# Bench orbital shaker, large platform

**Who needs it and why**
Biology and chemistry laboratories shake flasks, dishes and trays for hours or days. They want a digital orbital shaker that holds a whole batch, and that a sampling robot can serve.

**What it must do**
- Carry the table round a 10 mm circle, as existing protocols ask, always facing the same way.
- Run at 20 to 450 rpm, for days if asked.
- Carry 6 kg, attachment included, centred up to 80 mm above the table.
- Stay where it stands on a smooth bench, empty or full.
- Stop at the same place within 1 mm, and stay there while the robot works.
- Let a gloved user set speed and time, and read both while standing.

**What it must fit**
- Our present attachments: a 320 x 320 mm top, with M5 threads in all four sides, 90 mm either side of the middle and 11.5 mm below the top. They are changed without tools.
- 230 V through a detachable IEC 60320 mains lead; a nine-pin serial lead.

**Limits**
- At most 400 mm wide, 460 mm deep and 110 mm high.
- At most 10 kg, so that one person can move it.
- IP21; wiped with detergent and 70% alcohol.

**Business**
- 2,000 a year.
- Works cost below 400 euros.
- We make laboratory instruments in a small assembly shop. There is money for three large forming tool sets, and no alignment rigs on the line.

---

## What a 10 mm orbit does to the load

I size for 7.5 kg centred 100 mm above the table, at 500 rpm, which leaves room above the brief. At a radius of 5 mm the acceleration is 52.4² x 0.005 = 13.7 m/s², so the load pulls sideways with 103 N. Its centre lies 116 mm above the middle of the crank bearing, so it also tilts the table with 12 N m. These two figures, and a height limit of 110 mm, shape the machine.

## Keeping the table from turning

A crank pin spins in its bearing, so something else must hold the table's direction.

Three equal cranks would do it. But any difference in their throws or spacing goes straight into the bearings, and the shop has no rigs to set them. Crossed linear rails would make 60,000 short strokes an hour at 500 rpm, and need grease and money.

I choose four leaf springs on edge. Two run from fixed posts to an intermediate frame and bend sideways; two at right angles run from the frame to the table's carrier. Nothing rubs. Each leaf is 0.8 x 35 mm stainless spring steel, 132 mm free, and bends 5 mm each way: 3 x 193,000 x 0.8 x 5 / 132² = 133 MPa. All four are the same flat blank.

The leaves also carry the tilt. Two rigid bearings on the pin, 15 mm apart, would see 12 / 0.015 = 800 N each and fight the leaves. A self-aligning 2201 bearing takes the sideways force and the weight, and leaves the tilt to the springs.

## Crank and drive under a low table

The eccentric shaft, C45 steel, runs in two 6001 bearings in an aluminium support. The load turns with the shaft, so the outer rings are pressed in by 0.02 mm and the inner rings slide on 11.99 mm journals.

I allow 10 W at the crank for bearings and sloshing liquid: 190 N mm at 500 rpm. A motor directly on the shaft would need all of that torque. A stock 15 W motor gives 48 N mm, and a 5 to 1 round belt makes 240 N mm of it, before losses. This is the cheaper way. The motor then turns at 2,500 of its 3,000 rpm. The belt, 480 mm long when free, runs stretched to 519 mm.

## Balance for an empty and a full table

The moving parts weigh 1.6 kg along one axis and 2.4 kg along the other, where the frame moves too. At 5 mm that is 8 to 12 kg mm, and with 7.5 kg on top up to 49. With no counterweight the full machine pulls with 135 N on 160 N of weight, which asks a friction of 0.84. Balanced for the full load, the empty one pulls with 112 N on 86 N.

So I fit 23 kg mm, in between: a steel disc of about 0.44 kg, 51 mm off the axis. That leaves 41 N empty and 71 N full. The feet must then hold nearly half the machine's weight sideways at 500 rpm, and about 0.4 of it at 450. Plain rubber can't be trusted with that on every bench, so the feet have dished suction soles.

The disc is 24 mm thick. Above the pulley at most 7 mm is free below the frame, so it would lift the table to at least 115 mm. It hangs under the pulley instead, beside the bearing support, with 1.5 mm between them. Three unevenly spaced screws let the pulley go on only with its weight opposite the pin.

The base plate is 4 mm steel, about 4.0 kg. That mass helps the feet, but 6 mm would add 2 kg and break the 10 kg limit.

## A stop the robot can trust

Braking alone could stop the table within 1 mm, but a light push would move it again. The drive therefore creeps until a flag cuts a light barrier, and a solenoid pushes a 4 mm plunger into a 5 mm hole in the counterweight. Half a millimetre of play at 75 mm radius is 0.03 mm at the table. The plunger's spring draws it back when power is off.

## Spills and fingers

A rubbing seal round a moving table would wear. Instead the table has a 19 mm skirt that overhangs a raised rim round the housing's opening. The rim ends 2.5 mm below the table: too narrow for a finger, and a stop if someone leans on it.

A table folded from sheet would need no tool, but would leave four open corners. I have it drawn from 2.5 mm aluminium with closed corners. Against the detergent it must also be anodised; the model still shows it bare.

Housing and front panel are separate mouldings, so that display and knobs are built into the panel on the bench. A gutter under the seam catches what gets through and drains past the base plate. The display lies in a 45° recess with 10 mm digits, and two 33 mm knobs turn to set and push to start or stop. A hood shelters the mains inlet and serial socket at the rear.

## Three tool sets, and everything else without

Housing, panel and table take the three large tool sets. The mouldings are flame-retardant PC-ABS with 3 mm main walls and 1° of draft; slides form the front openings. Knobs, wing screws and feet need only small moulds.

Base, carrier, brackets and leaves are laser-cut, so their many holes cost no tool. Shaft, support, flange and pulleys are turned. Posts and frame bars are sawn from flat aluminium bar, then drilled and tapped.

Bearings, motor, belt, solenoid, light barriers, encoders, LED displays, switch, inlet and an encapsulated 24 V supply are bought.

## Assembly without a rig

1. Press the bearings into the support, slide in and clip the shaft, and screw the unit to the base.
2. Add pulley with counterweight, crank bearing in its flange, motor, belt, lock, electrics and posts.
3. Build frame, leaves and carrier upside up on a flat plate. The lower edges of side bars, leaves and carrier share one plane, so the plate aligns them.
4. Screw the carrier to the crank bearing's flange, which sets the height, and close the clamps at the posts last.
5. Fit panel, housing, table and wing screws. Test earth, speed and stop.

## Check against the brief

- **Orbit 10 mm, direction held:** met; the throw is 5 mm.
- **20 to 450 rpm:** the top speed is met if the 10 W allowance holds. At 20 rpm the motor's 36-slot disc gives 60 pulses a second; smoothness and days of running are to be tested.
- **6 kg at 80 mm:** to be tested. The shaft is strong enough: it sees under 40 MPa, and even three times that at its sharp shoulder is below the 250 MPa or so that C45 bears in fatigue. In the leaves, tilt adds about 46 MPa to the 133. Smooth hard-rolled 301 bears some 500 MPa, but fretting at the clamps and laser-cut edges can take over half of that. Their life isn't shown: the temper must be specified, and clamped leaves run beyond ten million turns. I estimate 0.9 mm of tilt at the table's edge with the larger load, and a rocking frequency near 1,100 rpm, lower for taller loads. Both are to be tested, as are the leaf clamps, which hold by friction.
- **Staying put:** missed at full speed where the soles don't seal, and to be tested where they do. This is the main weak spot: on a wet bench where the soles don't seal, speed must be kept well below 450 rpm. That can't be left to the user, since a sliding shaker can fall off the bench with its flasks: before release it must get a sensor that stops the drive when the base starts to slide, proven by test on a wet bench, empty and full. What it should sense has still to be worked out: an accelerometer on the control board would feel a base that jolts, but a creep of 0.1 mm a turn, which is 45 mm a minute at 450 rpm, may hide in the sway of the rubber feet. The model doesn't have this sensor yet.
- **Stop within 1 mm:** met once the plunger is in, with 0.03 mm plus bearing play; the creep and catch are to be tested. It is held only while powered.
- **Gloves and reading:** to be tested with users.
- **Attachments, no tools:** met; a 320 mm square top, eight M5 threads 90 mm off the middle and 11.5 mm down, four wing screws.
- **Mains and serial leads:** met; a C14 inlet and a nine-pin D-sub socket.
- **Size:** met; 358 x 410 x 98 mm over hood and knobs, feet screwed in.
- **Mass:** met at about 9 kg, to be confirmed by weighing.
- **IP21 and wiping:** to be tested once the table is anodised, above all alcohol on the polycarbonate window.
- **2,000 a year, three large tool sets:** the tool sets are met, with housing, panel and table. The volume, about eight machines a working day, needs an assembly time, still to be worked out.
- **400 euros:** not costed; parts and labour must be priced before release. The belt with a stock motor, one leaf blank and sawn bars serve it.

One more trade-off: the endless belt comes off only with the guide lifted. In service, round cord can be welded in place instead.

design.py (build123d, millimetres) builds the pieces and their assembly, and ends with product, the parts list, where each made piece names the folder of its shop programs. Part 1 of 2:

FILE: design.py
"""Digital bench orbital shaker: 10 mm orbit, 10 to 500 rpm, 7.5 kg of load."""
import math
from functools import cache

from build123d import *


# Housing; it and the front panel have their origin on the bench under the table's middle
WIDTH, FRONT, BACK, BOW_R = 358, -198.5, 180, 720
BOTTOM, TOP, WALL, DRAFT, EDGE_R = 16, 69, 3, 1, 2
OPENING, RIM_TOP = 268, 93  # the rim keeps spills out and stops the table under a heavy lean
SEAM, SEAM_GAP = [(99.5, -210), (99.5, -189.5), (79.5, -164.5)], 0.5
GUTTER, GUTTER_WALL, GUTTER_DEPTH, TONGUE, TONGUE_H, RIB_DRAFT = 1.7, 2, 2.5, 1.4, 1.2, 0.6  # behind the whole seam
SEAL_T, DRAINS, DRAIN_D = 2, [(-98, -188.5), (98, -188.5)], 17  # the tongue squeezes the foam by 35%
BOSS_D, INSERT_HOLE, INSERT_L = 10.4, 5.7, 8  # for M4 heat-set inserts, 6.3 over the knurl
HOUSING_BOSSES = [(x, y) for x in (-167, 167) for y in (-115, 115)]
SWITCH_X, SWITCH_Z, SWITCH_CUT, SWITCH_WALL = 117, 35, (12.9, 19.4), 1.8  # snap-in rocker: its cut-out for walls of 1.25 to 2
NOTCH, HOOD = (102, 44), 12  # for the rear plate

# Front panel
SLOPE, SLOPE_Y, SLOPE_Z, RECESS_W, CHEEK = 45, -183.5, 57, 115, 48
WINDOW, WINDOW_T, MASK_T, FIELD, FIELD_X = (106, 26.5), 0.5, 0.25, (48, 18), 26
POCKET = WINDOW_T + MASK_T
KNOB_X, KNOB_Z, KNOB_D, KNOB_L, KNOB_WALL, KNOB_GRIP, KNOB_LIFT = 77.5, 36, 33, 21, 2, 10, 3
KNOB_HUB, HUB_Z = 8.8, KNOB_L - KNOB_WALL - KNOB_GRIP
COLLAR_D, COLLAR_FOOT, COLLAR_H, ARROW_Z, LABEL, LABEL_Z = 35, 38, 1.5, 58.5, (106, 11), 25
PANEL_BOSSES = [(-63.5, -172), (63.5, -172)]
PCB_T, DISPLAY_PCB, DISPLAY_DROP, DISPLAY_DEPTH = 1.6, (115, 34), 3.5, 8.5
DISPLAY_SCREWS, PILOT_DEPTH = [(-54, 0), (54, 0)], 5.8
DIGITS, DIGITS_X, DIGITS_H, LAMP_D, LAMPS = (40, 13), 23, 7, 2.5, [(x, y) for x in (-47, 47) for y in (4, -4)]

# Table
TABLE, HEIGHT, SKIRT, TABLE_T, TABLE_SINK = 320, 98, 19, 2.5, 10
TABLE_SCREWS = [(x, y) for x in (-69, 69) for y in (-69, 69)]
WING_X, WING_DROP, WING_L, WING_W, WING_HUB, STUD_IN = 90, 11.5, 21, 15, 10, 9  # two wing screws in front, two behind

# Base plate and feet
BASE_T = 4
DECK = BOTTOM + BASE_T
FEET, FOOT_D, FOOT_H, STEM_Z = [(x, y) for x in (-153, 153) for y in (-157, 157)], 48, 10, 8.5  # 6 of room for the spanner
FOOT_HUB, FOOT_WALL, FOOT_DISH = 20, 2.5, 1

# Crank: two 6001 main bearings, 12 x 28 x 8, and a self-aligning 2201 on the pin, 12 x 32 x 14; the table is parked toward the user
THROW, JOURNAL, SHOULDER, BEARING_D, BEARING_W, PIN_BEARING_D, PIN_BEARING_W = 5, 12, 15, 28, 8, 32, 14
JOURNAL_FIT, SEAT_PRESS = JOURNAL - 0.01, 0.02  # the load turns with the shaft: inner rings slide on (g6), outer rings are pressed in (N7)
CUP_D, CUP_LIP, CUP_BORE, CUP_PITCH_R, SPACER_L, SLEEVE = 44, 2, 24, 18, 7, (16, 12.2)
FLANGE_D, FLANGE_BORE, FLANGE_PITCH_R = 50, 28, 20.5
SUPPORT_H, FLANGE_H = 2 * BEARING_W + SPACER_L + CUP_LIP, PIN_BEARING_W + CUP_LIP
COLLAR_T, SPIGOT, CLIP_D, CLIP_T, CLIP_END = 4.5, 26, 9, 1.1, 3.5
PULLEY_Z, PULLEY_W, PULLEY_D, MOTOR_PULLEY_D, BELT_D = 50.5, 6, 120, 24, 3  # pitch diameters, 5 to 1
# 23 kg mm: at 500 rpm the empty and the fully loaded machine then ask the same grip of the feet
WEIGHT_D, WEIGHT_H, WEIGHT_R, WEIGHT_SCREWS = 55, 24, 51, [(-12, 0), (12, 0)]
FLAG_ANGLE, FLAG_REACH, FLAG_W, FLAG_T, FLAG_SCREWS = 30, 45, 8, 1, [(-10, 0), (10, 0)]
LOCK_Y, LOCK_H, LOCK_STROKE, LOCK_BORE, LOCK_SCREWS = 113.5, 12, 6, 5, [(0, -8), (0, 8)]

# Motor
MOTOR_X, MOTOR_D, MOTOR_L, MOTOR_SHAFT, MOTOR_PITCH_R = -138, 45, 21, 5, 17
MOTOR_POST_H, MOTOR_PLATE, MOTOR_PLATE_T, HUB_D, HUB_H = 22, (58, 80), 3, 20, 6
MOTOR_POSTS = [(x, y) for x in (-20, 20) for y in (-33, 33)]
DISC_D, DISC_T, DISC_SLOTS, DISC_SCREWS = 50, 0.5, 36, [(0, -7), (0, 7)]
BARRIER_SCREWS, SPEED_BARRIER_R, INDEX_BARRIER_R = [(0, -9.5), (0, 9.5)], 32, 94.5

# Guide: four like leaves on edge, head to tail round the orbit's centre, so that their shortening doesn't twist the table
LEAF_Z, LEAF_H, LEAF_T, SPAN = 74.5, 35, 0.8, 144
GRIP, GRIP_SCREWS, GRIP_HOLE, CLAMP_T = 12, [(0, -8.5), (0, 8.5)], 5.3, 2  # M5
CARRIER, CARRIER_T, BUSH_D, BUSH_H, BUSH_HOLE = (160, 166), 2, 11, 4.4, 8.4
BAR_X, CROSS_Y, CROSS, FRAME_SCREWS = 90, 58, (10, 22), [(0, -6.5), (0, 6.5)]
POST, POST_SCREWS = (16, 40), [(0, -13), (0, 13)]
INNER_Y, OUTER_X, BAR_END = CARRIER[1] / 2 + GRIP, BAR_X + 1.5 * GRIP, CROSS_Y + CROSS[0] / 2
POST_AT = (OUTER_X - POST[0] / 2, (GRIP - SPAN - POST[1]) / 2)
CARRIER_TOP = HEIGHT - TABLE_T - BUSH_H
CRANK_BEARING_Z = CARRIER_TOP - CARRIER_T - PIN_BEARING_W

# Electrics
CONTROL_PCB, CONTROL_Y, STANDOFF_H = (140, 60), -120, 10
CONTROL_SCREWS = [(x, y) for x in (-65, 65) for y in (-25, 25)]
SUPPLY_X, SUPPLY_SCREWS = 135, [(x, y) for x in (-21, 21) for y in (-49.5, 49.5)]
REAR_X, REAR_Y, REAR_W, REAR_H, REAR_FOOT, REAR_T = 45, 175, 110, 42, 18, 1.5
REAR_SCREWS, PORT_H = [(-48, -11), (48, -11)], 22
INLET_X, INLET_CUT = 20, (31.2, 27.3)  # IEC 60320 C14 with fuse drawer, snap-in
SERIAL_X, SERIAL_CUT, JACK_SCREWS = -25, (19.8, 11.4), [(-12.5, 0), (12.5, 0)]  # nine-pin D-sub
SERIAL_PINS = [(2.77 * k, -1.42) for k in range(-2, 3)] + [(2.77 * (k + 0.5), 1.42) for k in range(-2, 2)]
EARTH_STUDS = [(118, 140), (-140, 140)]  # for the inlet, and for the lead to the table
TIES = {"inlet": (124, 100, -35), "supply": (168, 45, 90), "side": (168, -45, 90), "switch": (143, -95, 60), "rear": (72, 95, -45),
        "middle": (102, 35, 90), "aisle": (102, -22, 90), "front": (78, -64, 55), "motor": (-112, -72, -40), "strap": (-100, 140, 0)}
TIE_HOLE = 4.8

# Places that several pieces share
UP, DOWN = (Align.CENTER, Align.CENTER, Align.MIN), (Align.CENTER, Align.CENTER, Align.MAX)
FLIP = Rot(180, 0, 0)
AXIS = Pos(0, THROW)
MOTOR_AT = AXIS * Pos(MOTOR_X, 0)
SLOPE_AT = Pos(0, SLOPE_Y, SLOPE_Z) * Rot(SLOPE, 0, 0)
SPEED_BARRIER = Rot(0, 0, -90) * Pos(SPEED_BARRIER_R, 0)
FLAG_TIP = Vector(0, WEIGHT_R) + Vector(FLAG_REACH, 0).rotate(Axis.Z, FLAG_ANGLE)
INDEX_BARRIER = AXIS * Rot(0, 0, math.degrees(math.atan2(FLAG_TIP.Y, FLAG_TIP.X))) * Pos(INDEX_BARRIER_R, 0)
SKIRT_HOLES = [Rot(0, 0, a) * Pos(x, -TABLE / 2, -WING_DROP) * Rot(90, 0, 0) for a in (0, 180, 90, 270) for x in (-WING_X, WING_X)]


def spread(place, points):
    """A pattern of points, laid on a place."""
    return [place * Pos(*p) for p in points]


def both(*places, about=Pos()):
    """These places, and the same half a turn round; about the table's middle, or the crank's axis."""
    return [about * Rot(0, 0, a) * p for a in (0, 180) for p in places]


def on_circle(radius, angles):
    return [tuple(Vector(radius, 0).rotate(Axis.Z, a))[:2] for a in angles]


CUP_SCREWS, FLANGE_SCREWS = (on_circle(r, range(0, 360, 90)) for r in (CUP_PITCH_R, FLANGE_PITCH_R))
PULLEY_SCREWS = on_circle(CUP_PITCH_R, (0, 100, 220))  # uneven: the pulley fits only with its weight opposite the pin
MOTOR_SCREWS = on_circle(MOTOR_PITCH_R, (90, 210, 330))
DISPLAY_PILOTS = spread(SLOPE_AT * Pos(0, 0, -DISPLAY_DEPTH) * FLIP, DISPLAY_SCREWS)


def on_bow(x, z):
    """A place on the bowed front, its Z pointing out."""
    swing = math.degrees(math.asin(x / BOW_R))
    return Pos(0, FRONT + BOW_R) * Rot(0, 0, swing) * Pos(0, -BOW_R, BOTTOM) * Rot(90 - DRAFT, 0, 0) * Pos(0, z - BOTTOM)


def through_bow(x, z, wall=WALL):
    """The middle of the wall at that place, its Z along the mould's front slide."""
    return Pos((on_bow(x, z) * Pos(0, 0, -wall / 2)).position) * Rot(90, 0, 0)


def plan(inset):
    """The housing's outline at its lower edge."""
    with BuildSketch() as outline:
        with Locations((0, FRONT + BOW_R)):
            Circle(BOW_R - inset)
        with Locations((0, BACK - inset)):
            Rectangle(WIDTH - 2 * inset, BOW_R, align=(Align.CENTER, Align.MAX), mode=Mode.INTERSECT)
    return outline.sketch


@cache
def shell_block(inset=0):
    """The outer form of housing and panel; inset by a wall, the room inside."""
    with BuildPart() as block:
        with BuildSketch(Plane.XY.offset(BOTTOM)):
            add(plan(inset))
        extrude(amount=TOP - BOTTOM - inset, taper=DRAFT)
        edges = block.edges().filter_by(lambda e: e.center().Z > DECK)
        if inset:
            chamfer(edges, 0.8)
        else:
            fillet(edges, EDGE_R)
    return block.part


def panel_bay(inset=0, draft=DRAFT):
    """The part of the front that the panel takes."""
    with BuildPart() as bay:
        with BuildSketch(Plane.XY.offset(BOTTOM)):
            Polygon(*SEAM, *[(-x, y) for x, y in reversed(SEAM)], align=None)
            if inset:
                offset(amount=-inset, kind=Kind.INTERSECTION)
        extrude(amount=TOP - BOTTOM + 1, taper=draft)
    return bay.part


def gutter_bay():
    """The panel's bay, out to the far side of its gutter."""
    return panel_bay(-GUTTER - GUTTER_WALL - 0.7, RIB_DRAFT)


def gutter():
    """Runs under the seam in the roof and down behind both upright seams, to end level with the base plate's underside."""
    with BuildPart() as channel_wall:
        add(gutter_bay() & shell_block(WALL))
        add([panel_bay(SEAM_GAP + GUTTER_WALL), shell_block(WALL + GUTTER_DEPTH + GUTTER_WALL)], mode=Mode.SUBTRACT)
    return channel_wall.part


def gutter_room():
    """The groove in the gutter, and the play between its outer wall and the housing."""
    with BuildPart() as room:
        add(panel_bay(-GUTTER, -RIB_DRAFT) - shell_block(WALL + GUTTER_DEPTH))
        add(panel_bay(-2 * WALL) - shell_block(WALL + 0.2))
        add(panel_bay(SEAM_GAP), mode=Mode.SUBTRACT)
    return room.part


def hood_block():
    """Leads what runs down the rear wall past the mains inlet."""
    with BuildPart() as hood:
        with BuildSketch(Plane.XY.offset(BOTTOM)):
            with Locations((REAR_X, BACK + HOOD / 2 - 1)):
                Rectangle(NOTCH[0] + 2 * WALL, HOOD + 2)
        extrude(amount=NOTCH[1] + WALL, taper=DRAFT)
        fillet(hood.edges().filter_by(lambda e: e.center().Z > DECK and e.center().Y > BACK), 1.5)
    return hood.part


def rim_block(inset=0):
    """The raised rim under the table; inset by a wall, its opening."""
    with BuildPart() as rim:
        with BuildSketch(Plane.XY.offset(TOP - WALL)):
            RectangleRounded(OPENING + 2 * (WALL - inset), OPENING + 2 * (WALL - inset), 9 - inset)
        extrude(amount=RIM_TOP - TOP + WALL, taper=DRAFT)
    return rim.part


def screw_boss():
    """A cored boss from the roof down to the base plate, with the seat of an M4 insert."""
    rise = TOP - WALL - DECK
    lean = rise * math.tan(math.radians(RIB_DRAFT))
    with BuildPart() as boss:
        with BuildSketch(Plane.XZ):
            with Locations((0, DECK)):
                Polygon((INSERT_HOLE / 2, 0), (BOSS_D / 2, 0), (BOSS_D / 2 + lean, rise + 0.5), (INSERT_HOLE / 2 - lean, rise + 0.5), align=None)
        revolve(axis=Axis.Z)
    return boss.part


def switch_relief():
    """Thins the wall from inside for the rocker's barbs."""
    with BuildPart() as relief:
        with BuildSketch(Plane(on_bow(SWITCH_X, BOTTOM - 1)).offset(-SWITCH_WALL)):
            Trapezoid(SWITCH_CUT[0] + 6, SWITCH_Z - BOTTOM + SWITCH_CUT[1] / 2 + 4, 90 - 2 * DRAFT, align=(Align.CENTER, Align.MIN))
        extrude(amount=-WALL / 2)
    return relief.part


def make_housing():
    with BuildPart() as housing:
        add([shell_block(), rim_block(), hood_block()])
        add([shell_block(WALL), rim_block(WALL)], mode=Mode.SUBTRACT)
        add((panel_bay(-TONGUE, -RIB_DRAFT) & shell_block(WALL)) - shell_block(WALL + TONGUE_H))  # the tongue stands in the panel's gutter
        add(panel_bay(), mode=Mode.SUBTRACT)
        with Locations(*HOUSING_BOSSES):
            add(screw_boss())
        with BuildSketch(Plane.XY.offset(TOP - WALL)):  # ribs tie the bosses to the walls
            with Locations(*[(math.copysign(abs(x) + 7, x), y) for x, y in HOUSING_BOSSES]):
                Rectangle(6, 2)
        extrude(amount=-(TOP - WALL - DECK - 2), taper=0.5)
        with BuildSketch(Plane.XZ.offset(-BACK - HOOD)):
            with Locations((REAR_X, BOTTOM)):
                Trapezoid(*NOTCH, 90 - DRAFT, align=(Align.CENTER, Align.MIN))
        extrude(amount=HOOD + 2 * WALL, mode=Mode.SUBTRACT)
        add(switch_relief(), mode=Mode.SUBTRACT)
        with Locations(through_bow(SWITCH_X, SWITCH_Z, SWITCH_WALL)):  # 0.1 wider, as the slide draws it askew
            Box(SWITCH_CUT[0] + 0.1, SWITCH_CUT[1], 3 * WALL, mode=Mode.SUBTRACT)
    return housing.part


def recess(depth=0):
    """The sloping display recess with its flared cheeks; a wall deeper, its back."""
    half = RECESS_W / 2 + depth * math.tan(math.radians(90 - CHEEK) / 2)
    flare = 30 * math.tan(math.radians(CHEEK))
    with BuildPart() as scoop:
        with BuildSketch(Plane.XZ) as section:
            Polygon((-half, -depth), (half, -depth), (half + flare, 30 - depth), (-half - flare, 30 - depth), align=None)
            fillet(section.vertices().group_by(Axis.Y)[0], 4 + depth)
        extrude(amount=40, both=True)
    return SLOPE_AT * scoop.part


def moulded_panel():
    with BuildPart() as panel:
        add(shell_block())
        add(recess(), mode=Mode.SUBTRACT)
        fillet(panel.edges(Select.NEW), 1)
        add(shell_block(WALL) - recess(WALL), mode=Mode.SUBTRACT)
        add(panel_bay(SEAM_GAP), mode=Mode.INTERSECT)
        add(gutter())
        with Locations(*PANEL_BOSSES):
            add(screw_boss())
        add(gutter_room(), mode=Mode.SUBTRACT)
        with BuildSketch(Plane(SLOPE_AT).offset(-POCKET)):  # the window lies flush in a pocket
            Rectangle(WINDOW[0] + 0.4, WINDOW[1] + 0.4)
        extrude(amount=POCKET, taper=-SLOPE - 2, mode=Mode.SUBTRACT)
        with BuildSketch(Plane(SLOPE_AT)):  # the two display fields
            with Locations((-FIELD_X, 0), (FIELD_X, 0)):
                RectangleRounded(*FIELD, 1.5)
        extrude(amount=-WALL, taper=-DRAFT, mode=Mode.SUBTRACT)
        with BuildPart():  # two ribs carry the display board
            with BuildSketch(Plane.XY.offset(SLOPE_Z - 15)):
                with Locations(*[(p.position.X, p.position.Y - 1.5) for p in DISPLAY_PILOTS]):
                    RectangleRounded(4.2, 10, 1.5)
            extrude(amount=24, taper=-0.6)
            split(bisect_by=Plane(SLOPE_AT).offset(-DISPLAY_DEPTH))
            split(bisect_by=Plane(SLOPE_AT).offset(-WALL + 1), keep=Keep.BOTTOM)
        for x in (-KNOB_X, KNOB_X):
            with Locations(on_bow(x, KNOB_Z) * Pos(0, 0, -0.5)):  # collar and encoder hole
                Cone(COLLAR_FOOT / 2, COLLAR_D / 2, COLLAR_H + 0.5, align=UP)
            with Locations(on_bow(x, KNOB_Z)):
                Cone(COLLAR_D / 2 - 2.4, COLLAR_D / 2 - 2, COLLAR_H, align=UP, mode=Mode.SUBTRACT)
            with Locations(through_bow(x, KNOB_Z)):
                Cylinder(3.7, 3 * WALL, mode=Mode.SUBTRACT)
            with BuildSketch(Plane(on_bow(x, ARROW_Z) * Pos(0, 0, 0.1))):  # sunken arrows
                with PolarLocations(0.01, 2):
                    Polygon((1.2, -2), (8, 0), (1.2, 2), align=None)
            extrude(amount=-0.7, taper=15, mode=Mode.SUBTRACT)
        with BuildPart(mode=Mode.SUBTRACT):  # shallow field for the name label
            with Locations(on_bow(0, LABEL_Z)):
                Box(*LABEL, 10)
            add(shell_block(0.3), mode=Mode.SUBTRACT)
    return panel.part


def make_front_panel():
    with BuildPart() as panel:
        add(moulded_panel())
        with Locations(*DISPLAY_PILOTS):
            Cylinder(0.85, PILOT_DEPTH, align=DOWN, mode=Mode.SUBTRACT)
    return panel.part


def make_window():
    return plate(WINDOW, 0.5, WINDOW_T, {})


def make_light_mask():
    """Keeps stray light in: only the digits and the four state lamps shine through."""
    with BuildPart() as mask:
        add(plate(WINDOW, 0.5, MASK_T, {LAMP_D: LAMPS}))
        with BuildSketch():
            with Locations((-DIGITS_X, 0), (DIGITS_X, 0)):
                RectangleRounded(*DIGITS, 0.5)
        extrude(amount=MASK_T, mode=Mode.SUBTRACT)
    return mask.part


def dome(inset=0):
    """The knob's outer form; inset by a wall, its hollow."""
    r, tip = KNOB_D / 2 - inset, KNOB_L - inset
    with BuildPart() as form:
        with BuildSketch(Plane.XZ):
            with BuildLine():
                band = Polyline((0, tip), (0, 0), (r, 0), (r - 0.4, 4))
                flank = RadiusArc(band @ 1, (0.45 * r, tip - 3), -(38 - inset))
                TangentArc((0, tip), flank @ 1, tangent=(1, 0))
            make_face()
        revolve(axis=Axis.Z)
    return form.part


def make_knob():
    with BuildPart() as knob:
        add(dome())
        add(dome(KNOB_WALL), mode=Mode.SUBTRACT)
        with BuildSketch(Plane.XY.offset(HUB_Z)) as hub:
            Circle(KNOB_HUB / 2)
        extrude(amount=KNOB_GRIP + 0.3, taper=-DRAFT)
        with BuildSketch(hub.workplanes[0]):  # takes a 6 mm encoder shaft, flatted to 4.5
            Circle(3.09)
            split(bisect_by=Plane.YZ.offset(1.6), keep=Keep.BOTTOM)
        extrude(amount=KNOB_GRIP, taper=0.55, mode=Mode.SUBTRACT)
        with BuildSketch(hub.workplanes[0]):  # a slit lets the spring clip close the hub on the shaft
            Rectangle(1.4, KNOB_HUB + 2)
        extrude(amount=KNOB_GRIP - 2, taper=DRAFT, mode=Mode.SUBTRACT)
    return knob.part


def channel(width, height, t):
    """Section of a sheet with both edges folded down, at an inner radius of one thickness."""
    with BuildSketch() as section:
        with Locations((0, -height)):
            RectangleRounded(width, 2 * height, 2 * t)
            RectangleRounded(width - 2 * t, 2 * (height - t), t, mode=Mode.SUBTRACT)
        Rectangle(width, height, align=(Align.CENTER, Align.MAX), mode=Mode.INTERSECT)
    return section.sketch


def tray(inset=0):
    """The table's outer form, with closed corners; inset by its sheet, the hollow."""
    with BuildPart() as form:
        with Locations((0, 0, -SKIRT)):
            Box(TABLE - 2 * inset, TABLE - 2 * inset, SKIRT - inset, align=UP)
        fillet(form.edges().filter_by(lambda e: e.center().Z > -SKIRT), 2 * TABLE_T - inset)
    return form.part


def make_table():
    with BuildPart() as table:
        add(tray())  # its corners are drawn in one piece, without a seam
        add(tray(TABLE_T), mode=Mode.SUBTRACT)
        with Locations(*TABLE_SCREWS):
            CounterSinkHole(3.2, TABLE_SINK / 2, counter_sink_angle=90)
        with Locations(*SKIRT_HOLES):  # for M5 clinch nuts
            Hole(3.2, TABLE_T)
    return table.part


def make_wing():
    """Its axis is Z, the collar's face at z = 0."""
    with BuildPart() as wing:
        with BuildSketch(Plane.XZ) as outline:
            Polygon((0, 0), (WING_HUB / 2, 0), (WING_HUB / 2, 8), (WING_W / 2, 14), (WING_W / 2, WING_L), (0, WING_L), align=None)
            fillet(outline.vertices().filter_by(lambda v: v.X > 1 and v.Y > 1), 2)
        revolve(axis=Axis.Z)
        with BuildSketch(Plane.YZ) as scoops:
            Polygon((WING_W, STUD_IN), (WING_HUB / 2 + 0.3, STUD_IN), (2.1, 13), (1.9, WING_L + 1), (WING_W, WING_L + 1), align=None)
            fillet(scoops.vertices().sort_by_distance((2.1, 13, 0))[0], 5)
            mirror(about=Plane.YZ)
        extrude(amount=WING_W, both=True, mode=Mode.SUBTRACT)
        add(WING_STUD * make_wing_stud(), mode=Mode.SUBTRACT)
    return wing.part


def make_foot():
    """A suction foot: the machine's weight presses its dished sole flat."""
    rim, hub = FOOT_D / 2, FOOT_HUB / 2
    with BuildPart() as foot:
        with BuildSketch(Plane.XZ) as section:
            Polygon((0, FOOT_DISH), (hub, FOOT_DISH), (rim - FOOT_WALL, 0), (rim, 0), (rim - 1, FOOT_H), (rim - 3, FOOT_H), (rim - 3.5, FOOT_WALL),
                    (hub + 1, FOOT_DISH + FOOT_WALL), (hub, FOOT_H), (0, FOOT_H), align=None)
            fillet(section.vertices().filter_by(lambda v: v.X > 1 and v.Y > FOOT_DISH + 1), 0.6)
        revolve(axis=Axis.Z)
        add(FOOT_STEM * make_foot_stem(), mode=Mode.SUBTRACT)
    return foot.part


def plate(size, corner, thickness, holes, middle=(0, 0)):
    """A flat rectangle with round corners, and holes as {diameter: places}."""
    with BuildPart() as flat:
        with BuildSketch():
            with Locations(middle):
                RectangleRounded(*size, corner)
            for d, places in holes.items():
                with Locations(*places):
                    Circle(d / 2, mode=Mode.SUBTRACT)
        extrude(amount=thickness)
    return flat.part


def ring(outer, bore, height):
    with BuildPart() as tube:
        Cylinder(outer / 2, height, align=UP)
        Hole(bore / 2)
    return tube.part


BASE_CUT = {CUP_BORE: [AXIS], 5.5: both(*spread(Pos(*POST_AT), POST_SCREWS), about=AXIS),
            4.8: spread(AXIS, CUP_SCREWS) + spread(MOTOR_AT, MOTOR_POSTS) + spread(Pos(), HOUSING_BOSSES + PANEL_BOSSES + [p[:2] for p in TIES.values()])}
BASE_DRILLED = {3.4: spread(Pos(0, LOCK_Y), LOCK_SCREWS), 4.2: spread(Pos(0, CONTROL_Y), CONTROL_SCREWS),
                4: spread(Pos(), EARTH_STUDS), 10.5: spread(Pos(), FEET)}
BASE_TAPPED = {3: spread(INDEX_BARRIER, BARRIER_SCREWS) + spread(Pos(SUPPLY_X, 0), SUPPLY_SCREWS),
               4: spread(Pos(REAR_X, REAR_Y), REAR_SCREWS)}


def make_base_plate():
    with BuildPart() as base:
        with BuildSketch() as outline:
            add(plan(WALL + 0.5))
            fillet(outline.vertices(), 3)
            with Locations(*DRAINS):  # the panel's gutter ends here
                Circle(DRAIN_D / 2, mode=Mode.SUBTRACT)
        extrude(amount=BASE_T)
        for d, places in [*BASE_CUT.items(), *BASE_DRILLED.items(), *BASE_TAPPED.items()]:
            with Locations(*places):
                Hole(d / 2)
    return base.part


def blind_thread(d, tapped, drilled):
    """The room of a blind tapped hole, from z = 0 down."""
    core = {2.5: 2.05, 3: 2.5, 4: 3.3, 5: 4.2}[d] / 2
    with BuildPart() as hole:
        with BuildSketch(Plane.XZ):
            Polygon((0, 0), (0, -drilled - 0.6 * core), (core, -drilled), (core, -tapped), (d / 2, -tapped), (d / 2, 0), align=None)
        revolve(axis=Axis.Z)
    return hole.part


def bearing_cup(outer, bearing, bore, height):
    """Open at the top; the lip at its bottom keeps the outer ring."""
    with BuildPart() as cup:
        Cylinder(outer / 2, height, align=UP)
        with Locations((0, 0, height)):
            CounterBoreHole(bore / 2, (bearing - SEAT_PRESS) / 2, height - CUP_LIP)
        chamfer(cup.faces().sort_by(Axis.Z)[-1].edges(), 0.4)
    return cup.part


def make_bearing_support():
    with BuildPart() as support:
        add(bearing_cup(CUP_D, BEARING_D, CUP_BORE, SUPPORT_H))
        with Locations(*spread(Pos(0, 0, SUPPORT_H), CUP_SCREWS)):
            add(blind_thread(4, 10, 13), mode=Mode.SUBTRACT)
    return support.part


def make_bearing_flange():
    with BuildPart() as flange:
        add(bearing_cup(FLANGE_D, PIN_BEARING_D, FLANGE_BORE, FLANGE_H))
        with Locations(*spread(Pos(0, 0, FLANGE_H), FLANGE_SCREWS)):
            add(blind_thread(4, 10, 13), mode=Mode.SUBTRACT)
    return flange.part


def make_bearing_spacer():
    return ring(BEARING_D - 0.2, CUP_BORE, SPACER_L)


def make_inner_spacer():
    return ring(*SLEEVE, SPACER_L)


def journal_profile(seat):
    """Half section (r, z) of a journal from its shoulder at z = 0: bearing seat, clip groove and chamfered end."""
    r, groove, end = JOURNAL_FIT / 2, seat + CLIP_T + 0.1, seat + CLIP_END
    return [(r, 0), (r, seat), (CLIP_D / 2, seat), (CLIP_D / 2, groove), (r, groove), (r, end - 0.5), (r - 0.5, end), (0, end)]


def make_eccentric_shaft():
    """z = 0 is the collar's upper face, on which the pulley lies."""
    seat, neck = SUPPORT_H - CUP_LIP, CRANK_BEARING_Z - PULLEY_Z
    shoulder = DECK + seat - PULLEY_Z
    with BuildPart() as shaft:
        with BuildSketch(Plane.XZ):
            Polygon((0, PULLEY_W), (SPIGOT / 2 - 0.02, PULLEY_W), (SPIGOT / 2 - 0.02, 0), (CUP_D / 2, 0), (CUP_D / 2, -COLLAR_T),
                    (SHOULDER / 2, -COLLAR_T), (SHOULDER / 2, shoulder), *[(r, shoulder - z) for r, z in journal_profile(seat)], align=None)
        revolve(axis=Axis.Z)
        with BuildSketch(Plane.XZ.offset(THROW)):  # crank pin
            Polygon((0, PULLEY_W), (SHOULDER / 2, PULLEY_W), (SHOULDER / 2, neck), *[(r, neck + z) for r, z in journal_profile(PIN_BEARING_W)], align=None)
        revolve(axis=Axis((0, -THROW, 0), (0, 0, 1)))
        with Locations(*PULLEY_SCREWS):
            Hole(2)  # M4
    return shaft.part


def pulley(pitch_d, bore):
    with BuildPart() as wheel:
        with BuildSketch(Plane.XZ):
            with Locations((bore / 2, 0)):
                Rectangle((pitch_d + BELT_D - bore) / 2, PULLEY_W, align=Align.MIN)
            with Locations((pitch_d / 2 + BELT_D, PULLEY_W / 2)):
                SlotCenterToCenter(2 * BELT_D, BELT_D, mode=Mode.SUBTRACT)
        revolve(axis=Axis.Z)
    return wheel.part


def make_large_pulley():
    with BuildPart() as wheel:
        add(pulley(PULLEY_D, SPIGOT))
        with Locations(*PULLEY_SCREWS):
            Hole(2.25)
        with Locations(*spread(Pos(0, WEIGHT_R), WEIGHT_SCREWS)):
            Hole(2.75)
    return wheel.part


SET_SCREW = Pos(MOTOR_SHAFT / 2 - 0.5, 0, PULLEY_W + HUB_H / 2) * Rot(0, 90, 0)


def make_motor_pulley():
    with BuildPart() as wheel:
        add(pulley(MOTOR_PULLEY_D, MOTOR_SHAFT))
        with Locations((0, 0, PULLEY_W)):  # the hub takes the set screw, clear of the belt
            add(ring(HUB_D, MOTOR_SHAFT, HUB_H))
        with Locations(*spread(FLIP, DISC_SCREWS)):
            add(blind_thread(2.5, 6, 8), mode=Mode.SUBTRACT)
        with Locations(SET_SCREW * Pos(0, 0, -1)):
            Cylinder(1.5, MOTOR_PULLEY_D, align=UP, mode=Mode.SUBTRACT)  # M3
    return wheel.part


LOCK_HOLE = Pos(0, WEIGHT_D / 2, DECK + LOCK_H - PULLEY_Z + WEIGHT_H) * Rot(-90, 0, 0)


def make_counterweight():
    with BuildPart() as weight:
        Cylinder(WEIGHT_D / 2, WEIGHT_H, align=UP)
        with Locations(*spread(Pos(0, 0, WEIGHT_H), WEIGHT_SCREWS)):
            add(blind_thread(5, 10, 13), mode=Mode.SUBTRACT)
        with Locations(*spread(Rot(0, 0, FLAG_ANGLE) * FLIP, FLAG_SCREWS)):
            add(blind_thread(3, 6.5, 8.5), mode=Mode.SUBTRACT)
        with Locations(LOCK_HOLE):  # takes the lock's plunger
            Cylinder(LOCK_BORE / 2, 7, align=DOWN, mode=Mode.SUBTRACT)
            Cone(0, 3.5, 3.5, align=DOWN, mode=Mode.SUBTRACT)
    return weight.part


def make_index_flag():
    return plate((FLAG_REACH + 20, FLAG_W), 3, FLAG_T, {3.4: FLAG_SCREWS}, middle=(FLAG_REACH / 2 - 6, 0))


def make_encoder_disc():
    with BuildPart() as disc:
        add(ring(DISC_D, MOTOR_SHAFT + 0.2, DISC_T))
        with Locations(*DISC_SCREWS):
            Hole(1.35)
        with BuildSketch():
            with PolarLocations(DISC_D / 2 - 3.5, DISC_SLOTS):
                Rectangle(4, 1.8)
        extrude(amount=DISC_T, mode=Mode.SUBTRACT)
    return disc.part


def make_motor_plate():
    with BuildPart() as mount:
        with BuildSketch():
            RectangleRounded(*MOTOR_PLATE, 4)
            Circle(5, mode=Mode.SUBTRACT)
            with Locations(*MOTOR_POSTS):  # slots to tension the belt
                SlotCenterToCenter(5, 4.5, mode=Mode.SUBTRACT)
            with Locations(*MOTOR_SCREWS):
                Circle(1.7, mode=Mode.SUBTRACT)
        extrude(amount=MOTOR_PLATE_T)
        with Locations(*spread(SPEED_BARRIER, BARRIER_SCREWS)):
            Hole(1.5)  # M3
    return mount.part


CARRIER_H = CARRIER_TOP - LEAF_Z + LEAF_H / 2


def grip_at(x, y, facing=0):
    """The middle of a leaf's clamped end, Z pointing out along its screws."""
    return Pos(x, y, LEAF_Z) * Rot(0, 0, facing) * Rot(90, 0, 0)


CARRIER_NUTS = both(*spread(Pos(0, 0, -CARRIER_TOP) * grip_at(SPAN - BAR_X, -CARRIER[1] / 2), GRIP_SCREWS))
CARRIER_STUD, CARRIER_TIE = (Pos(x, CARRIER[1] / 2, z) * Rot(90, 0, 0) for x, z in ((-22, -16.5), (-70, -23)))


def make_carrier():
    with BuildPart() as carrier:
        with BuildSketch(Plane.YZ):
            add(channel(CARRIER[1], CARRIER_H, CARRIER_T))
        extrude(amount=CARRIER[0] / 2, both=True)
        Hole(FLANGE_BORE / 2)
        with Locations(*FLANGE_SCREWS):
            Hole(2.25)
        with Locations(*TABLE_SCREWS):
            Hole(BUSH_HOLE / 2, CARRIER_T)
        with Locations(*CARRIER_NUTS):  # for M5 clinch nuts
            Hole(3.2, CARRIER_T)
        with Locations(CARRIER_STUD * FLIP):  # for the M4 earth stud
            Hole(2, CARRIER_T)
        with Locations(CARRIER_TIE * FLIP):
            Hole(TIE_HOLE / 2, CARRIER_T)
    return carrier.part


def leaf_blank(thickness=LEAF_T):
    """From the middle of one grip along X to that of the other."""
    return plate((SPAN + GRIP, LEAF_H), 2, thickness, {GRIP_HOLE: GRIP_SCREWS + spread(Pos(SPAN, 0), GRIP_SCREWS)}, middle=(SPAN / 2, 0))


def make_outer_leaf():
    return leaf_blank()


def make_inner_leaf():
    """Flat in mid-orbit; with the table parked it sits sprung one throw aside."""
    line = [(-GRIP / 2, 0), (GRIP / 2, 0), (SPAN - GRIP / 2, THROW), (SPAN + GRIP / 2, THROW)]
    with BuildPart() as leaf:
        with BuildSketch(Plane.XZ):
            Polygon(*line, *[(x, z + LEAF_T) for x, z in reversed(line)], align=None)
        extrude(amount=LEAF_H / 2, both=True)
        add(leaf_blank(THROW + LEAF_T), mode=Mode.INTERSECT)
    return leaf.part


def make_clamp_plate():
    return plate((GRIP, LEAF_H), 1, CLAMP_T, {GRIP_HOLE: GRIP_SCREWS})


def make_leaf_pad():
    with BuildPart() as pad:
        Box(GRIP, LEAF_H, GRIP, align=UP)
        with Locations(*GRIP_SCREWS):
            Hole(GRIP_HOLE / 2)
    return pad.part


BAR_SIDE = Pos(GRIP / 2, 0) * Rot(0, 0, 90) * Rot(90, 0, 0)
BAR_HOLES = [p for y in (-CROSS_Y, CROSS_Y) for p in spread(Pos(0, y) * BAR_SIDE, FRAME_SCREWS)]
BAR_GRIP, BAR_END_GRIP = spread(Pos(0, SPAN / 2) * BAR_SIDE, GRIP_SCREWS), spread(Pos(0, INNER_Y) * Rot(-90, 0, 0), GRIP_SCREWS)


def make_side_bar():
    """Along Y; the inner leaf is clamped to its end, the outer leaf to its side."""
    with BuildPart() as bar:
        with Locations((0, (INNER_Y - BAR_END) / 2)):
            Box(GRIP, BAR_END + INNER_Y, LEAF_H)
        with Locations(*BAR_END_GRIP):
            add(blind_thread(5, 11, 14), mode=Mode.SUBTRACT)
        with Locations(*BAR_GRIP):
            Hole(2.5)  # M5
        with Locations(*BAR_HOLES):
            Hole(2.25)
    return bar.part


CROSS_L = 2 * BAR_X - GRIP
CROSS_ENDS = both(*spread(Pos(CROSS_L / 2, 0) * Rot(0, 0, 90) * Rot(90, 0, 0), FRAME_SCREWS))


def make_cross_bar():
    with BuildPart() as bar:
        Box(CROSS_L, *CROSS)
        with Locations(*CROSS_ENDS):
            add(blind_thread(4, 10, 13), mode=Mode.SUBTRACT)
    return bar.part


POST_H = LEAF_Z + LEAF_H / 2 - DECK
POST_GRIP = spread(Pos(-POST_AT[0], -POST_AT[1], -DECK) * grip_at(OUTER_X, -SPAN / 2, 90), GRIP_SCREWS)


def make_spring_post():
    with BuildPart() as post:
        Box(*POST, POST_H, align=UP)
        with Locations(*spread(FLIP, POST_SCREWS)):
            add(blind_thread(5, 14, 17), mode=Mode.SUBTRACT)
        with Locations(*POST_GRIP):
            Hole(2.5)  # M5
    return post.part


REAR_FACE = Pos(0, 0, PORT_H) * Rot(0, 0, 180) * Rot(90, 0, 0)
INLET_AT, SERIAL_AT = Pos(INLET_X, 0) * REAR_FACE, Pos(SERIAL_X, 0) * REAR_FACE


def make_rear_plate():
    """Its outer face is y = 0, its foot stands on z = 0."""
    with BuildPart() as rear:
        with BuildSketch(Plane.YZ) as section:
            Polygon((0, 0), (0, REAR_H), (-REAR_T, REAR_H), (-REAR_T, REAR_T), (-REAR_FOOT, REAR_T), (-REAR_FOOT, 0), align=None)
            fillet(section.vertices().sort_by_distance((-REAR_T, REAR_T, 0))[0], REAR_T)
            fillet(section.vertices().sort_by_distance((0, 0, 0))[0], 2 * REAR_T)
        extrude(amount=REAR_W / 2, both=True)
        with Locations(*REAR_SCREWS):
            Hole(2.25)
        for place, cut in ((INLET_AT, INLET_CUT), (SERIAL_AT, SERIAL_CUT)):
            with Locations(place):
                Box(*cut, REAR_T, align=DOWN, mode=Mode.SUBTRACT)
        with Locations(*spread(SERIAL_AT, JACK_SCREWS)):
            Hole(1.55, REAR_T)
    return rear.part


def make_control_board():
    return plate(CONTROL_PCB, 2, PCB_T, {3.2: CONTROL_SCREWS})


def make_display_board():
    return plate(DISPLAY_PCB, 2, PCB_T, {2.5: DISPLAY_SCREWS}, middle=(0, -DISPLAY_DROP))


# Bought parts
def screw(d, length, head_d, head_h, key=0, crown=0.3):
    """With a hexagon socket of that key, or else a cross recess."""
    with BuildPart() as bolt:
        Cylinder(head_d / 2, head_h, align=UP)
        fillet(bolt.edges().sort_by(Axis.Z)[-1], crown)
        Cylinder(d / 2, length, align=DOWN)
        with BuildSketch(Plane.XY.offset(head_h)):
            if key:
                RegularPolygon(key / 2, 6, major_radius=False)
            else:
                add(cross(d))
        extrude(amount=-0.55 * head_h, mode=Mode.SUBTRACT)
    return bolt.part


def cross(d):
    with BuildSketch() as recess_section:
        Rectangle(d, d / 5)
        Rectangle(d / 5, d)
    return recess_section.sketch


def cap_screw(d, length):
    return screw(d, length, 1.5 * d + 1, d, key=d - 1)


def button_screw(d, length):
    return screw(d, length, 1.9 * d, 0.55 * d, key=d / 2 + 0.5, crown=0.45 * d)


def pan_screw(d, length):
    head_d, head_h = {2.2: (4.2, 1.8), 2.5: (5, 2.1), 3: (5.6, 2.4), 4: (8, 3.1)}[d]
    return screw(d, length, head_d, head_h, crown=head_h / 2)


def make_table_screw():
    with BuildPart() as bolt:
        Cylinder(2.5, 10, align=DOWN)
        Cylinder(4.6, 0.4, align=DOWN)
        with Locations((0, 0, -0.4)):
            Cone(2.5, 4.6, 2.1, align=DOWN)
        with BuildSketch():
            add(cross(4.6))
        extrude(amount=-1.5, mode=Mode.SUBTRACT)
    return bolt.part


def set_screw(d, length):
    with BuildPart() as grub:
        Cylinder(d / 2, length, align=DOWN)
        with BuildSketch():
            RegularPolygon(d / 4, 6, major_radius=False)
        extrude(amount=-0.6 * d, mode=Mode.SUBTRACT)
    return grub.part


def nut(d, flats, height):
    with BuildPart() as hexagon:
        with BuildSketch():
            RegularPolygon(flats / 2, 6, major_radius=False)
            Circle(d / 2, mode=Mode.SUBTRACT)
        extrude(amount=height)
    return hexagon.part


WING_STUD, FOOT_STEM = Pos(0, 0, STUD_IN), Pos(0, 0, STEM_Z) * FLIP


def make_wing_stud():
    with BuildPart() as stud:
        with BuildSketch():
            Circle(3)
            with PolarLocations(3, 16):  # straight knurl
                Rectangle(0.5, 0.5, rotation=45, mode=Mode.SUBTRACT)
        extrude(amount=-5)
        Cylinder(2.5, 20, align=DOWN)
    return stud.part


def make_foot_stem():
    with BuildPart() as bolt:
        with BuildSketch():
            RegularPolygon(6.5, 6, major_radius=False)
        extrude(amount=5.3)
        Cylinder(4, 25, align=DOWN)
    return bolt.part


def clinch_nut(d, body, shank, height=2, depth=0.9):
    with BuildPart() as clinch:
        Cylinder(body / 2, height, align=UP)
        Cylinder(shank / 2, depth, align=DOWN)
        Hole(d / 2)
    return clinch.part


def make_table_spacer():
    """A rivet bush; its countersunk mouth clears the cone of the table screw."""
    with BuildPart() as bush:
        add(clinch_nut(5, BUSH_D, BUSH_HOLE, BUSH_H, CARRIER_T))
        with Locations((0, 0, BUSH_H)):
            CounterSinkHole(2.5, 3.2, counter_sink_angle=90)
    return bush.part


def make_insert():
    with BuildPart() as insert:
        Cone(INSERT_HOLE / 2 - 0.04, INSERT_HOLE / 2 + 0.04, INSERT_L, align=DOWN)
        Hole(2)
    return insert.part


def make_seam_seal():
    """Foam strip on the floor of the gutter, under the roof."""
    floor = TOP - WALL - GUTTER_DEPTH
    with BuildPart() as seal:
        with BuildSketch(Plane.XY.offset(floor)):
            add(plan(WALL + GUTTER_DEPTH + 2))
        extrude(amount=SEAL_T)
        add(panel_bay(0.3 - GUTTER, -RIB_DRAFT), mode=Mode.INTERSECT)
        add(panel_bay(SEAM_GAP - 0.3), mode=Mode.SUBTRACT)
    return seal.part


def make_clip():
    with BuildPart() as clip:
        add(ring(18.5, CLIP_D, CLIP_T))
        Box(10, 7.6, CLIP_T, align=(Align.MIN, Align.CENTER, Align.MIN), mode=Mode.SUBTRACT)
    return clip.part


def make_belt():
    """Round belt about the large pulley at the origin and the motor pulley."""
    wrap = math.degrees(math.acos((PULLEY_D - MOTOR_PULLEY_D) / 2 / MOTOR_X))
    large = [Vector(PULLEY_D / 2, 0).rotate(Axis.Z, a) for a in (-wrap, 0, wrap)]
    small = [Vector(MOTOR_X, 0) + Vector(MOTOR_PULLEY_D / 2, 0).rotate(Axis.Z, a) for a in (wrap, 180, -wrap)]
    with BuildPart() as belt:
        with BuildLine() as path:
            first = ThreePointArc(*large)
            Line(large[-1], small[0])
            ThreePointArc(*small)
            Line(small[-1], large[0])
        with BuildSketch(Plane(first @ 0, z_dir=first % 0)):
            Circle(BELT_D / 2)
        sweep(path=path.wire())
    return belt.part


def make_motor():
    """Its mounting face is z = 0."""
    with BuildPart() as motor:
        Cylinder(MOTOR_D / 2, MOTOR_L, align=DOWN)
        Cylinder(4.9, 2, align=UP)
        Hole(MOTOR_SHAFT / 2 + 0.02, 15)
        with Locations(*MOTOR_SCREWS):
            Hole(1.5, 5)
    return motor.part


def make_motor_shaft():
    with BuildPart() as shaft:
        with Locations((0, 0, -15)):
            Cylinder(MOTOR_SHAFT / 2 - 0.01, 35.5, align=UP)
        with Locations((MOTOR_SHAFT / 2, 0, 10.5)):
            Box(1, MOTOR_SHAFT, 10, align=UP, mode=Mode.SUBTRACT)
    return shaft.part


def make_light_barrier():
    """Its jaws point to -X, with a level slot of 4 between them."""
    with BuildPart() as barrier:
        add(plate((6.4, 25), 3, 3, {3.2: BARRIER_SCREWS}))
        with Locations((-5, 0)):
            Box(16.4, 6.4, 11, align=UP)
        with Locations((-9.5, 0, 5.5)):
            Box(9, 7, 4, mode=Mode.SUBTRACT)
    return barrier.part


def make_lock_solenoid():
    with BuildPart() as solenoid:
        Box(20, 30, 2 * LOCK_H, align=UP)
        with Locations(Pos(0, 0, LOCK_H) * Rot(90, 0, 0)):
            Hole(2.05)
        with Locations(*spread(FLIP, LOCK_SCREWS)):
            Hole(1.5, 5)
    return solenoid.part


def make_lock_plunger():
    """Drawn back; Z points to the counterweight. Its collars meet the solenoid at the ends of the stroke."""
    tip = LOCK_Y - THROW - WEIGHT_R - WEIGHT_D / 2 - 2
    with BuildPart() as plunger:
        with BuildSketch(Plane.XZ):
            Polygon((0, tip), (1.2, tip), (2, tip - 0.8), (2, 16), (4, 16), (4, 15), (2, 15), (2, -15 - LOCK_STROKE),
                    (4, -15 - LOCK_STROKE), (4, -18 - LOCK_STROKE), (0, -18 - LOCK_STROKE), align=None)
        revolve(axis=Axis.Z)
    return plunger.part


def make_power_supply():
    with BuildPart() as supply:
        add(plate((52, 109), 3, 4, {3.3: SUPPLY_SCREWS}))
        Box(52, 87, 33.5, align=UP)
        Box(20, 107, 16, align=UP)  # a terminal block at each end
    return supply.part


def snap_body(cut, depth, panel):
    """The body of a snap-in unit, with a barb at top and bottom behind a panel of that thickness."""
    w, h = cut[0] - 0.2, cut[1] - 0.2
    with BuildPart() as body:
        Box(w, h, depth, align=DOWN)
        with BuildSketch(Plane.YZ):
            Polygon((-h / 2 - 0.6, -panel), (-h / 2, -panel - 5), (h / 2, -panel - 5), (h / 2 + 0.6, -panel), align=None)
        extrude(amount=3, both=True)
    return body.part


def make_mains_inlet():
    with BuildPart() as inlet:
        add(snap_body(INLET_CUT, 22, REAR_T))
        Box(34, 30.5, 3, align=UP)
        with BuildSketch(Plane.XY.offset(3)) as mouth:
            with Locations((-4.5, 0)):
                Rectangle(16.5, 24.5)
            chamfer(mouth.vertices().group_by(Axis.X)[0], 4.5)
            with Locations((-2.5, -7), (-2.5, 7), (-6.5, 0)):  # pins
                Rectangle(4, 2, mode=Mode.SUBTRACT)
        extrude(amount=-17, mode=Mode.SUBTRACT)
        with Locations((10.5, 0, 3)):  # fuse drawer
            Box(9, 24, 1, align=UP)
    return inlet.part


def make_serial_socket():
    """Its flange lies behind the rear plate."""
    with BuildPart() as socket:
        with Locations((0, 0, -REAR_T)):
            Box(30.8, 12.5, 4, align=DOWN)
            Box(19, 10.6, 9, align=DOWN)
        with BuildSketch(Plane.XY.offset(-REAR_T)) as shell:
            Trapezoid(17, 7.9, 80)
            fillet(shell.vertices(), 2)
            with Locations(*SERIAL_PINS):
                Circle(0.55, mode=Mode.SUBTRACT)
        extrude(amount=6)
        with Locations(*JACK_SCREWS):
            Hole(1.42)  # 4-40 UNC
    return socket.part


def make_jack_screw():
    with BuildPart() as jack:
        with BuildSketch():
            RegularPolygon(2.4, 6, major_radius=False)
        extrude(amount=4.8)
        Cylinder(1.42, 6, align=DOWN)
        with Locations((0, 0, 4.8)):
            Hole(1.42, 3.8)
    return jack.part


def make_tie_mount(sheet):
    """The tie passes across it, under its bridge; its split, barbed foot snaps through a sheet of that thickness."""
    with BuildPart() as mount:
        Box(12.5, 12.5, 1.2, align=UP)
        Box(7, 5, 4, align=UP)
        with Locations((0, 0, 1.2)):
            Box(3.4, 5, 1.5, align=UP, mode=Mode.SUBTRACT)
        Cylinder(TIE_HOLE / 2 - 0.1, sheet, align=DOWN)
        with Locations((0, 0, -sheet)):
            Cone(TIE_HOLE / 2 - 0.5, TIE_HOLE / 2 + 0.4, 2.5, align=DOWN)
        Box(1.6, 6, sheet + 3, align=DOWN, mode=Mode.SUBTRACT)
    return mount.part


def make_mains_switch():
    with BuildPart() as switch:
        add(snap_body((SWITCH_CUT[0] - 0.1, SWITCH_CUT[1]), 14, SWITCH_WALL))
        Box(15, 21, 2, align=UP)
        with Locations((0, 0, 2)):
            Box(10.6, 16.6, 8, align=DOWN, mode=Mode.SUBTRACT)
        with Locations(Rot(0, 90, 0)):
            Hole(1.05, 6)
    return switch.part


ROCK = 24


def make_rocker():
    with BuildPart() as rocker:
        with BuildSketch(Plane.YZ):
            Circle(8)
            with Locations((0, 0.5)):
                Polygon((-9, -3), (9, -3), (9, 3.7), (0, 2.5), (-9, 3.7), align=None, mode=Mode.INTERSECT)
        extrude(amount=5.2, both=True)
        Cylinder(1, 11.8, rotation=(0, 90, 0))
    return rocker.part


def make_switch_boot():
    with BuildPart() as boot:
        with BuildSketch():
            RectangleRounded(21, 26, 2.5)
        extrude(amount=2.6)
        with BuildSketch(Plane.XY.offset(2.6)):
            RectangleRounded(15.5, 21.5, 2)
        extrude(amount=4.4, taper=8)
        Box(15, 21, 2, align=UP, mode=Mode.SUBTRACT)
        Box(12.5, 18, 6.3, align=UP, mode=Mode.SUBTRACT)
    return boot.part


PUSH = 0.5


def make_encoder():
    """z = 0 is the panel's outer face."""
    with BuildPart() as encoder:
        with Locations((0, 0, -WALL)):
            Box(12, 12, 7, align=DOWN)
            Cylinder(3.5, 7, align=UP)  # M7 x 0.75
        Hole(3.03, WALL + 1.5)
        with Locations((0, 0, -WALL - 1)):
            Cylinder(4, 1 + PUSH, align=DOWN, mode=Mode.SUBTRACT)
    return encoder.part


def make_encoder_shaft():
    tip = KNOB_LIFT + KNOB_L - KNOB_WALL
    with BuildPart() as shaft:
        with Locations((0, 0, -WALL - 1)):
            Cylinder(3, tip + WALL + 1, align=UP)
            Cylinder(3.8, 1, align=DOWN)
        with Locations((3, 0, tip)):
            Box(3, 6, 12, align=DOWN, mode=Mode.SUBTRACT)
    return shaft.part


def make_segments():
    """Four digits of seven segments, 10 mm high, and a colon, on their diffuser."""
    with BuildPart() as segments:
        with BuildSketch(Plane.XY.offset(DIGITS_H - 0.5)):
            Rectangle(DIGITS[0] - 1, DIGITS[1] - 1)
        extrude(amount=-1)
        with BuildSketch(Plane.XY.offset(DIGITS_H - 0.5)):
            with GridLocations(10, 0, 4, 1):
                with Locations((-0.8, -4.6), (0, 0), (0.8, 4.6)):
                    SlotOverall(3.8, 1)
                with Locations(*[(x + 0.17 * y, y) for x in (-2.6, 2.6) for y in (-2.3, 2.3)]):
                    SlotOverall(3.8, 1, rotation=80)
            with Locations((-0.3, -2), (0.3, 2)):
                Circle(0.6)
        extrude(amount=0.5)
    return segments.part


def make_display():
    with BuildPart() as display:
        Box(*DIGITS, DIGITS_H, align=UP)
        add(make_segments(), mode=Mode.SUBTRACT)
    return display.part

if __name__ == "__main__":
    def at(z):
        return Pos(0, 0, z)

    def under(place, points):
        """Screws that go up through the base plate."""
        return [at(BOTTOM) * p * FLIP for p in spread(place, points)]

    def copies(part, places):
        return [place * part for place in places]

    def screws_of(grips):
        return [p for grip in grips for p in spread(grip * at(LEAF_T + CLAMP_T), GRIP_SCREWS)]

    feet = spread(Pos(), FEET)
    motor_face = MOTOR_AT * at(DECK + MOTOR_POST_H)
    motor_top = motor_face * at(MOTOR_PLATE_T)
    small_pulley = MOTOR_AT * at(PULLEY_Z)
    barriers = [motor_top * SPEED_BARRIER, at(DECK) * INDEX_BARRIER]
    bearings = [AXIS * at(DECK + BEARING_W + SPACER_L), AXIS * at(DECK)]
    pin_bearing = at(CRANK_BEARING_Z)
    weight = AXIS * Pos(0, WEIGHT_R, PULLEY_Z - WEIGHT_H)
    flag = weight * Rot(0, 0, FLAG_ANGLE) * at(-FLAG_T)
    on_post, on_side = (both(grip_at(OUTER_X, y, 90), about=AXIS) for y in (-SPAN / 2, SPAN / 2))
    on_end, on_carrier = both(grip_at(-BAR_X, -INNER_Y), about=AXIS), both(grip_at(SPAN - BAR_X, -INNER_Y))
    cross_bars = both(Pos(0, CROSS_Y, LEAF_Z), about=AXIS)
    skirt = [at(HEIGHT) * p for p in SKIRT_HOLES]
    control = Pos(0, CONTROL_Y, BOTTOM + STANDOFF_H)
    rear = Pos(REAR_X, REAR_Y, DECK)
    supply = Pos(SUPPLY_X, 0, DECK)
    display = SLOPE_AT * at(-DISPLAY_DEPTH - PCB_T)
    digits = [display * Pos(x, 0, PCB_T) for x in (-DIGITS_X, DIGITS_X)]
    knobs = [on_bow(x, KNOB_Z) for x in (-KNOB_X, KNOB_X)]
    switch = on_bow(SWITCH_X, SWITCH_Z)
    ties = {name: Pos(x, y, DECK) * Rot(0, 0, a) for name, (x, y, a) in TIES.items()}
    carrier_tie = at(CARRIER_TOP) * CARRIER_TIE * at(CARRIER_T) * Rot(0, 0, 70)
    studs = [*spread(at(BOTTOM), EARTH_STUDS), at(CARRIER_TOP) * CARRIER_STUD]
    lugs = [stud * at(sheet) for stud, sheet in zip(studs, (BASE_T, BASE_T, CARRIER_T))]

    assembly = Compound(children=[
        Pos() * make_housing(),  # Housing-1
        Pos() * make_front_panel(),  # Front panel-1
        Pos() * make_seam_seal(),  # Seam seal-1
        SLOPE_AT * at(-POCKET) * make_light_mask(),  # Light mask-1
        SLOPE_AT * at(-WINDOW_T) * make_window(),  # Window-1
        *copies(make_knob(), [p * at(KNOB_LIFT) for p in knobs]),  # Knob
        *copies(ring(KNOB_HUB + 0.8, KNOB_HUB + 0.05, 4), [p * at(KNOB_LIFT + HUB_Z) for p in knobs]),  # Knob clip
        at(HEIGHT) * make_table(),  # Table-1
        *copies(make_wing(), skirt[:4]),  # Wing
        *copies(make_wing_stud(), [p * WING_STUD for p in skirt[:4]]),  # Wing stud
        *copies(clinch_nut(5, 8.7, 6.4), [p * at(-TABLE_T) * FLIP for p in skirt]),  # Skirt nut
        *copies(make_table_screw(), spread(at(HEIGHT), TABLE_SCREWS)),  # Table screw
        *copies(make_table_spacer(), spread(at(CARRIER_TOP), TABLE_SCREWS)),  # Table spacer
        at(BOTTOM) * make_base_plate(),  # Base plate-1
        *copies(make_foot(), feet),  # Foot
        *copies(make_foot_stem(), [p * FOOT_STEM for p in feet]),  # Foot stem
        *copies(nut(8, 13, 4), [p * at(BOTTOM - 4) for p in feet]),  # Lock nut
        *copies(clinch_nut(8, 12.7, 10.5, 5.5, 1.4), [p * at(DECK) for p in feet]),  # Foot nut
        *copies(make_insert(), [p * FLIP for p in spread(at(DECK), HOUSING_BOSSES + PANEL_BOSSES)]),  # Insert
        *copies(pan_screw(4, 10), under(Pos(), HOUSING_BOSSES + PANEL_BOSSES)),  # Housing screw
        AXIS * at(DECK + SUPPORT_H) * FLIP * make_bearing_support(),  # Bearing support-1
        AXIS * at(DECK + BEARING_W) * make_bearing_spacer(),  # Bearing spacer-1
        AXIS * at(DECK + BEARING_W) * make_inner_spacer(),  # Inner spacer-1
        *copies(ring(BEARING_D, 17.3, BEARING_W), bearings),  # Bearing outer ring
        *copies(ring(17.1, JOURNAL, BEARING_W), bearings),  # Bearing inner ring
        pin_bearing * ring(PIN_BEARING_D, 17.7, PIN_BEARING_W),  # Pin bearing outer ring-1
        pin_bearing * ring(17.5, JOURNAL, PIN_BEARING_W),  # Pin bearing inner ring-1
        *copies(cap_screw(4, 12), under(AXIS, CUP_SCREWS)),  # Support screw
        AXIS * at(PULLEY_Z) * make_eccentric_shaft(),  # Eccentric shaft-1
        *copies(make_clip(), [AXIS * at(DECK - CLIP_T), pin_bearing * at(PIN_BEARING_W)]),  # Clip
        AXIS * at(PULLEY_Z) * make_large_pulley(),  # Large pulley-1
        *copies(cap_screw(4, 10), spread(AXIS * at(PULLEY_Z + PULLEY_W), PULLEY_SCREWS)),  # Pulley screw
        weight * make_counterweight(),  # Counterweight-1
        *copies(button_screw(5, 12), spread(weight * at(WEIGHT_H + PULLEY_W), WEIGHT_SCREWS)),  # Weight screw
        flag * make_index_flag(),  # Index flag-1
        *copies(pan_screw(3, 6), spread(flag * FLIP, FLAG_SCREWS)),  # Flag screw
        at(CRANK_BEARING_Z - CUP_LIP) * make_bearing_flange(),  # Bearing flange-1
        *copies(button_screw(4, 10), spread(at(CARRIER_TOP), FLANGE_SCREWS)),  # Flange screw
        motor_face * make_motor(),  # Motor-1
        motor_face * make_motor_shaft(),  # Motor shaft-1
        motor_face * make_motor_plate(),  # Motor plate-1
        *copies(pan_screw(3, 6), spread(motor_top, MOTOR_SCREWS)),  # Motor screw
        *copies(nut(4, 8, MOTOR_POST_H), spread(MOTOR_AT * at(DECK), MOTOR_POSTS)),  # Motor post
